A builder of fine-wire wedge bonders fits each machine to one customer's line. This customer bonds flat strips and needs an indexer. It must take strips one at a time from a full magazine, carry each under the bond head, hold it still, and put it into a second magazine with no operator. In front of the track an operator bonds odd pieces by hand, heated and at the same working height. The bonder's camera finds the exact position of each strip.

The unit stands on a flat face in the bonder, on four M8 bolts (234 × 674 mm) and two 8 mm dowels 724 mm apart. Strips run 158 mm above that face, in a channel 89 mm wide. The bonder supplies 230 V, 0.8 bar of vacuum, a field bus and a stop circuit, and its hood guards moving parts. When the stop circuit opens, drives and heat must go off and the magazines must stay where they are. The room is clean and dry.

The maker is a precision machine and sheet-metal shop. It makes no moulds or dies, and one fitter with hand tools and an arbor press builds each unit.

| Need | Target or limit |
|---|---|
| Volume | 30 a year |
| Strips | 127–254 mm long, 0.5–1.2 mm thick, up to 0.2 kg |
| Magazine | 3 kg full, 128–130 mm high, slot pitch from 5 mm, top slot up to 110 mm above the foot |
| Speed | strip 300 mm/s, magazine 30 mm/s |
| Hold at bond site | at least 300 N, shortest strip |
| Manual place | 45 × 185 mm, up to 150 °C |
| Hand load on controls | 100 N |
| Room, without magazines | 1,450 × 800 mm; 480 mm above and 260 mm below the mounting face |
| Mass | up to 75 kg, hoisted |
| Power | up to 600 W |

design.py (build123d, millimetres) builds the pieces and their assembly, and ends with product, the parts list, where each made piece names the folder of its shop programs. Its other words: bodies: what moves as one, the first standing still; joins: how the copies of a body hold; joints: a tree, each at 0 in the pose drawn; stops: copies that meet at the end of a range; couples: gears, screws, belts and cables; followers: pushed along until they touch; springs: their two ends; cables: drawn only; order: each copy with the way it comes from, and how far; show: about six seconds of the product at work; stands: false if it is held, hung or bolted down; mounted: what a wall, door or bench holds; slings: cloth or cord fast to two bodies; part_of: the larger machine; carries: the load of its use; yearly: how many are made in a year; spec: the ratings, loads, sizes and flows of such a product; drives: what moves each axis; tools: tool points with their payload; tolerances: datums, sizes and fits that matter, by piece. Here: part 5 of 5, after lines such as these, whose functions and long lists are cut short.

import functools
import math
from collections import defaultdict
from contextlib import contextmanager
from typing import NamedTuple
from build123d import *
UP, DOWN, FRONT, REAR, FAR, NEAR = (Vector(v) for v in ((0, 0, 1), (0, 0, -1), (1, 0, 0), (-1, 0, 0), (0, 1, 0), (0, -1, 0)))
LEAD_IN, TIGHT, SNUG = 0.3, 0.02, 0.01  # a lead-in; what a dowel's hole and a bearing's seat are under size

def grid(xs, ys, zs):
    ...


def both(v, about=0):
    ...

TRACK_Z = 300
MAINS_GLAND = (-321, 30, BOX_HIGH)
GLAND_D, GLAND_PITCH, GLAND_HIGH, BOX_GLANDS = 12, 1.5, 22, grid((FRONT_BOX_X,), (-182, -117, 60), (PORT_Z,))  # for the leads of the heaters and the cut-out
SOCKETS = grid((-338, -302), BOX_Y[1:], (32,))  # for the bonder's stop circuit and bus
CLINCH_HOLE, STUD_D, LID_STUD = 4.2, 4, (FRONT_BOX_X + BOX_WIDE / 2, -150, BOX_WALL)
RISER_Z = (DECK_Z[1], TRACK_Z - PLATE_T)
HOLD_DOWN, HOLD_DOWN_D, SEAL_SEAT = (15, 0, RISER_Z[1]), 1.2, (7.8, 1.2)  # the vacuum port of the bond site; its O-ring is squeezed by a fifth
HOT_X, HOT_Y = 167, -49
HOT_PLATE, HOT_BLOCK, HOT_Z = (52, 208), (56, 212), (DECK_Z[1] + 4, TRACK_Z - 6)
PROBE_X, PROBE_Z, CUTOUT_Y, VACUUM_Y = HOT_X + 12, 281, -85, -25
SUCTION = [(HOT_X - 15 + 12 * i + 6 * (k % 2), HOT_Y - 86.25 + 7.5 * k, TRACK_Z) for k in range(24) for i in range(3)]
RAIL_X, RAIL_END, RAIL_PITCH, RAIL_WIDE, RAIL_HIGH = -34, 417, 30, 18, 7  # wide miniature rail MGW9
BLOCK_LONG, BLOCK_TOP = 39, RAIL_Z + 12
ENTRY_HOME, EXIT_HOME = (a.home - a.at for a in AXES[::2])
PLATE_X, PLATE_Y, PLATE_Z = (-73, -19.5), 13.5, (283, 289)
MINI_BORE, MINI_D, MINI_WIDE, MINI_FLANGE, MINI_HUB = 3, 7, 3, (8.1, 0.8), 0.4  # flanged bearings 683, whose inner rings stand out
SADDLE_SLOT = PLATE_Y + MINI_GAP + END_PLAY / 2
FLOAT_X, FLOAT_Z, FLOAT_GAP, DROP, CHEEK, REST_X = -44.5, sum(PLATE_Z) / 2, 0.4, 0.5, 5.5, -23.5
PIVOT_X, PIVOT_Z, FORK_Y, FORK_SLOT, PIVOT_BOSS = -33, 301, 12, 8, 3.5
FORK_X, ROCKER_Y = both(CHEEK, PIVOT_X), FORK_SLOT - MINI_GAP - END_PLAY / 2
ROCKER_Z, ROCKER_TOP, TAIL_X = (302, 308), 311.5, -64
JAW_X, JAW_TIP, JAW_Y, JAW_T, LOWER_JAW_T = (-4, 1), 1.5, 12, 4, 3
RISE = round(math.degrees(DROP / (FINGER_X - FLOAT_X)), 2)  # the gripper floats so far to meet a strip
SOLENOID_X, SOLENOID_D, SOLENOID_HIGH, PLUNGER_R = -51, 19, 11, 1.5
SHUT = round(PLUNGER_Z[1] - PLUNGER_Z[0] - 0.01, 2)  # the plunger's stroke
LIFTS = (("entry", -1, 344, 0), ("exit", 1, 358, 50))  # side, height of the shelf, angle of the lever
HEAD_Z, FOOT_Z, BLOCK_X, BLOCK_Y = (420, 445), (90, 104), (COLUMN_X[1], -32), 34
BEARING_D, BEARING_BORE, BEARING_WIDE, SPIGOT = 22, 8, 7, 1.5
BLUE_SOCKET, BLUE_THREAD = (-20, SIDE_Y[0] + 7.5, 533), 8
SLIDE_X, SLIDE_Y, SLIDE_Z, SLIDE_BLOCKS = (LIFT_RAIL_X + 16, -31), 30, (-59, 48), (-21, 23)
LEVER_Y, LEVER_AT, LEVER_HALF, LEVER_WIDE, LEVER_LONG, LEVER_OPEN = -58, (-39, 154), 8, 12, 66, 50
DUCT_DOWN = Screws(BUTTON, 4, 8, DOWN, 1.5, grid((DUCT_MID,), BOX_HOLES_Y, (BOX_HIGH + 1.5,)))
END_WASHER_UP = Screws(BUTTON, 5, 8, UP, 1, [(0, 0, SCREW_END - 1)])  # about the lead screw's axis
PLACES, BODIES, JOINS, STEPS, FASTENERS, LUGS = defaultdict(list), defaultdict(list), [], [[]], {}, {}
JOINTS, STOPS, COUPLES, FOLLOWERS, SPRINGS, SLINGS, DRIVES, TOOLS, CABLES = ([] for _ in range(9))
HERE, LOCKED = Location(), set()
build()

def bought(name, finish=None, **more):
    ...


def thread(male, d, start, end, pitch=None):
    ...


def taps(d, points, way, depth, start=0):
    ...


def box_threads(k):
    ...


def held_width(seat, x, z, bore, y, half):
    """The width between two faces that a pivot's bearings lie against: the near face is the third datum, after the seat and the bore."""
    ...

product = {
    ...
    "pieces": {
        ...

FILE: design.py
        "Entry lift chain": bought("cable chain 26 x 14, 22 links, entry", "black plastic", grams=70, material="PA6"),
        "Exit lift chain": bought("cable chain 26 x 14, 22 links, exit", "black plastic", grams=70, material="PA6"),
        "Small eye": bought("photoelectric sensor 11 x 20 x 31, 24 V", "dark grey plastic", grams=12),
        "Blue eye": bought("laser distance sensor 24 V with M12 plug", "#2c4a6c plastic", grams=35, threads=[thread(True, 12, BLUE_SOCKET, Vector(BLUE_SOCKET) + REAR * BLUE_THREAD, 1)]),
        "Sensor plug": bought("cable socket M12, 4 poles", "black plastic", grams=10, threads=[thread(False, 12, (0, 0, 0), (0, 0, BLUE_THREAD), 1)]),
        "Light barrier": bought("slotted light barrier 24 V", "black plastic", grams=4),
        "Cable clip": bought("screw-on cable tie mount", "black plastic", grams=1, material="PA6"),
        "Cartridge heater": bought("cartridge heater 6.5 x 60, 230 V 200 W, with silicone-sheathed lead", "steel", grams=12, material="stainless steel"),
        "Thermocouple": bought("screw-in thermocouple type K, M5", "steel", grams=4, material="stainless steel", threads=[thread(True, 5, (0, 0, 0), (0, 0, -8))]),
        "Thermal cutout": bought("thermal cut-out 180 C, 250 V 10 A, ceramic, potted, with silicone-sheathed lead", "white ceramic", grams=6),
        "Vacuum fitting": bought("push-in fitting M5 for tube 4, with FKM seals", "stainless steel", grams=4, material="stainless steel", threads=[thread(True, 5, (0, 0, 0), (0, 0, -4))]),
        "Vacuum switch": bought("digital vacuum switch 30 x 30, 24 V, with panel clip", "black plastic", grams=45),
        "Terminal strip": bought("board terminal strip, 16 poles, pitch 5.08", "light grey plastic", grams=24),
        "Earth lug": bought("insulated ring lug M4", "#3b74b8 plastic", grams=1, material="copper"),
        "Large lug": bought("insulated ring lug M8", "#8ea4bd plastic", grams=2, material="copper"),
        "Mains plug": bought("rectangular plug size 3A, 3 poles and earth, 230 V 10 A, with hood and gland", "#7d8388 paint", grams=75, material="zinc"),
        "Marker": bought("slide-on cable marker", "white plastic", grams=0.4, material="PA6"),
        "Cable tie": bought("cable tie 3.6 x 100", "black plastic", grams=0.3, material="PA6"),
        "Earth terminal": bought("earth terminal for top-hat rail, 6 mm2", "#8fae3a plastic", grams=22, material="PA6"),
        "Cable bush": bought("rubber cable bush for a hole of 12.5, 8 long", "black rubber", grams=0.4, material="rubber EPDM"),
        "Grommet": bought("rubber grommet for a hole of 14 in sheet of 1.5", "black rubber", grams=0.5, material="rubber EPDM"),
        "Power supply": bought("power supply for top-hat rail, 63 x 125 x 113.5, 230 V to 24 V 10 A", "light grey plastic", grams=1000, material="PA6"),
        "Lift rail": bought("linear guide MGN15, rail 310 with two blocks", "steel", grams=330, material="steel"),
        "Lift block": bought("linear guide MGN15, rail 310 with two blocks", "steel", grams=59, material="steel", threads=taps(3, grid((SLIDE_X[0],), both(12.5), both(10)), REAR, 4)),
        "Lead screw": bought("lead screw Tr12x3 with machined ends and flanged polymer nut", "steel", grams=250, material="steel", threads=[thread(True, 8, (0, 0, HEAD_Z[1] + 5), (0, 0, HEAD_Z[1] - SPIGOT - 0.5), 1), *taps(5, END_WASHER_UP.faces, UP, 8.6, END_WASHER_UP.grip)]),
        "Lead nut": bought("lead screw Tr12x3 with machined ends and flanged polymer nut", "#d9cf8f plastic", grams=16, material="acetal (POM)"),
        "Coupling": bought("bellows coupling 19 x 24 with clamp hubs, bores 5 and 6", "aluminium", grams=16, material="aluminium"),
        "Rear box": bought("sheet steel terminal box 350 x 120 x 227, made to size, rear", "#dfe2e4 paint", grams=2500, material="steel", threads=box_threads(0) + [thread(False, 16, at, Vector(at) + NEAR * 6, 1.5) for at in SOCKETS] + taps(4, DUCT_DOWN.faces, DOWN, 7, DUCT_DOWN.grip) + [thread(False, GLAND_D, MAINS_GLAND, Vector(MAINS_GLAND) + DOWN * 6, GLAND_PITCH)]),
        "Front box": bought("sheet steel terminal box 350 x 120 x 227, made to size, front", "#dfe2e4 paint", grams=2500, material="steel", threads=box_threads(1) + [thread(False, GLAND_D, at, Vector(at) + FRONT * 6, GLAND_PITCH) for at in BOX_GLANDS]),
        "Box lid": bought("lid for terminal box 350 x 120", "#dfe2e4 paint", grams=480, material="steel", threads=[thread(True, STUD_D, LID_STUD, Vector(LID_STUD) + UP * 8)]),
        "Top hat rail": bought("top-hat rail 35 x 7.5 x 330", "zinc steel", grams=109, material="steel"),
        "Short rail": bought("top-hat rail 35 x 7.5 x 110", "zinc steel", grams=36, material="steel"),
        "Stepper driver": bought("stepper driver terminal for the coupler's bus, with encoder input, 24 V 3 A", "grey plastic", grams=110, material="PA6"),
        "Solenoid driver": bought("solenoid driver terminal for the coupler's bus, 4 x 24 V 1 A, with timed hold current", "grey plastic", grams=90, material="PA6"),
        "Fuse terminal": bought("fuse terminal for top-hat rail, fuse 5 x 20, 24 V", "black plastic", grams=15, material="PA6"),
        "Contactor": bought("installation contactor, 2 poles 230 V 20 A, coil 24 V", "light grey plastic", grams=130, material="PA6"),
        "Safety relay": bought("two-channel safety relay 24 V, contacts 10 A", "yellow plastic", grams=160, material="PA6"),
        "Bus coupler": bought("field bus coupler with terminals for 24 inputs, 4 analogue inputs and 8 outputs, 24 V", "light grey plastic", grams=320, material="PA6"),
        "Fuse holder": bought("fuse holder for top-hat rail, 230 V, fuse T4 A", "light grey plastic", grams=50, material="PA6"),
        "Solid state relay": bought("solid-state relay 230 V 10 A", "black plastic", grams=180, material="PA6"),
        "Temperature controller": bought("temperature controller 48 x 48, 24 V, with panel clip", "dark grey plastic", grams=150, material="PA6"),
        "Gland": bought("GLAND M12", "grey plastic"),
        "Duct": bought("slotted wiring duct 40 x 40 x 638", "#8b96a3 plastic", grams=150, material="PVC"),
        "Duct lid": bought("lid for wiring duct 40 x 638", "#c9cdd1 plastic", grams=60, material="PVC"),
        **{piece: bought(f"{kind} M{d:g}x{length:g}" + " with thread lock patch DIN 267-27" * (piece in LOCKED), "stainless steel") for piece, (kind, d, length) in FASTENERS.items()},
    },
    "tolerances": {
        "Rocker": held_width((PIVOT_X, -JAW_Y / 3, ROCKER_TOP), PIVOT_X, PIVOT_Z, MINI_BORE + TIGHT, ROCKER_Y - 1, ROCKER_Y),
        "Jaw fork": held_width((PIVOT_X, 0, PLATE_Z[1]), PIVOT_X, PIVOT_Z, MINI_D - SNUG, FORK_SLOT + 1, FORK_SLOT),
        "Carriage plate": held_width((SOLENOID_X, 0, PLATE_Z[1]), FLOAT_X, FLOAT_Z, MINI_BORE + TIGHT, PLATE_Y - 1, PLATE_Y),
        "Saddle": held_width((RAIL_X, 0, BLOCK_TOP), FLOAT_X, FLOAT_Z, MINI_D - SNUG, SADDLE_SLOT + 1, SADDLE_SLOT),
    },
    "bodies": BODIES,
    "joins": JOINS,
    "joints": JOINTS,
    "stops": STOPS,
    "couples": COUPLES,
    "followers": FOLLOWERS,
    "springs": SPRINGS,
    "slings": SLINGS,
    "drives": DRIVES,
    "tools": TOOLS,
    # 230 V 3 A: mains plug, grey cable, mains terminal, fuse T4 A; from the fuse the power supply, and in series the contactor, the cut-out, the solid-state relay and both cartridge heaters (400 W), back to neutral
    # 24 V 10 A: power supply, link cable (1.5 mm2), five fuse terminals. The bonder's stop circuit opens the safety relay, which cuts fuses 1 to 3, and so all eight drives, and drops the heaters' contactor
    #   Fuse 1, T6.3 A: drivers 1 and 5, for the entry and exit lift motors (1.7 A) and their encoders, two cables each. Fuse 2, T6.3 A: drivers 2 to 4, for the entry, middle and exit carriage motors (1.7 A)
    #   Fuse 3, T2.5 A: the solenoid driver, and by the chain cables the three jaw solenoids: 0.75 A for 3 s at most, then half of it, which they bear for good (4.5 W)
    #   Fuse 4, T1 A: the bus coupler, the safety relay with the contactor's coil, the temperature controller and two vacuum valves. Fuse 5, F1 A: all sensors, and the trunk
    # The six drivers are terminals of the coupler's own bus, which their side contacts carry: the bonder commands the axes through it. The lead screws lock themselves, so there are no brakes
    # Bus coupler inputs: three jaw sensors (analogue) by the chain cables, three home and four limit switches, the track's eye, two vacuum switches,
    #   and by the distribution board and its trunk each lift's distance sensor, magazine eye and light barrier. The carriages are homed, and so checked for lost steps, once a strip
    # Temperature controller: thermocouple in, solid-state relay out. The bonder's stop circuit and bus come in at the rear box's two sockets
    # Earth: from the earth terminal to the heater block and the base plate, and on to the deck, both covers and both lifts, each on its own screw with a toothed washer or stud with a locking nut; the boxes by their rails, their lids by a lead; two loose bonds go to the bonder
    "cables": CABLES,
    "order": STEPS[0],
    "show": [
        {"move": {"exit lever": -LEVER_OPEN, "entry carriage": ENTRY_HOME, "exit carriage": EXIT_HOME}, "seconds": 0.4},
        {"move": {"entry lift": -70, "exit lift": -95}, "seconds": 0.9},
        {"move": {"entry carriage": 0}, "seconds": 0.4},
        {"move": {"entry plunger": SHUT, "entry gripper": RISE}, "seconds": 0.15},
        {"move": {"entry carriage": ENTRY_HOME}, "seconds": 0.5},
        {"move": {"entry plunger": 0, "entry gripper": 0, "middle plunger": SHUT, "middle gripper": RISE}, "seconds": 0.15},
        {"move": {"middle carriage": 196, "entry lift": -95}, "seconds": 0.7},
        {"move": {"middle carriage": 365}, "seconds": 0.6},
        {"move": {"middle plunger": 0, "middle gripper": 0, "exit plunger": SHUT, "exit gripper": RISE}, "seconds": 0.15},
        {"move": {"middle carriage": 180, "exit carriage": 86}, "seconds": 0.6},
        {"move": {"exit plunger": 0, "exit gripper": 0}, "seconds": 0.15},
        {"move": {"middle carriage": 0, "exit carriage": EXIT_HOME}, "seconds": 0.6},
        {"move": {"entry lift": 0, "exit lift": 0}, "seconds": 0.9},
        {"move": {"exit lever": 0, "entry carriage": 0, "exit carriage": 0}, "seconds": 0.4},
    ],
    # The bonder's hood guards the belts and lifts, and its switch is in the stop circuit. Set screws and ball plungers go in with thread locker
    "stands": False,
    "mounted": ["Base plate-1"],
    "part_of": "wire bonder",
    "carries": [{"on": ["Entry shelf-1"], "newtons": 30}, {"on": ["Exit shelf-1"], "newtons": 30}],
    "spec": {
        "grams": 57000,
        "size": [700, 1290, 567],
        "volts": 230,
        "watts": 600,
        "flows": [{"of": "air", "bar": 0.8, "in": (HOT_X, VACUUM_Y, HOT_Z[0] - 10), "out": tuple(Vector(SUCTION[37]) + DOWN), "bore": 1}, {"of": "air", "bar": 0.8, "in": (*HOLD_DOWN[:2], RISER_Z[0] - 10), "out": (*HOLD_DOWN[:2], TRACK_Z - 1), "bore": 1}],
        "loads": [{"joint": f"{name} lever", "newtons": 100} for name, *_ in LIFTS],
        "hot": {"Cartridge heater-1": 250, "Cartridge heater-2": 250},  # their sheaths, whose lead ends are unheated; the plate is held at 150
    },
}
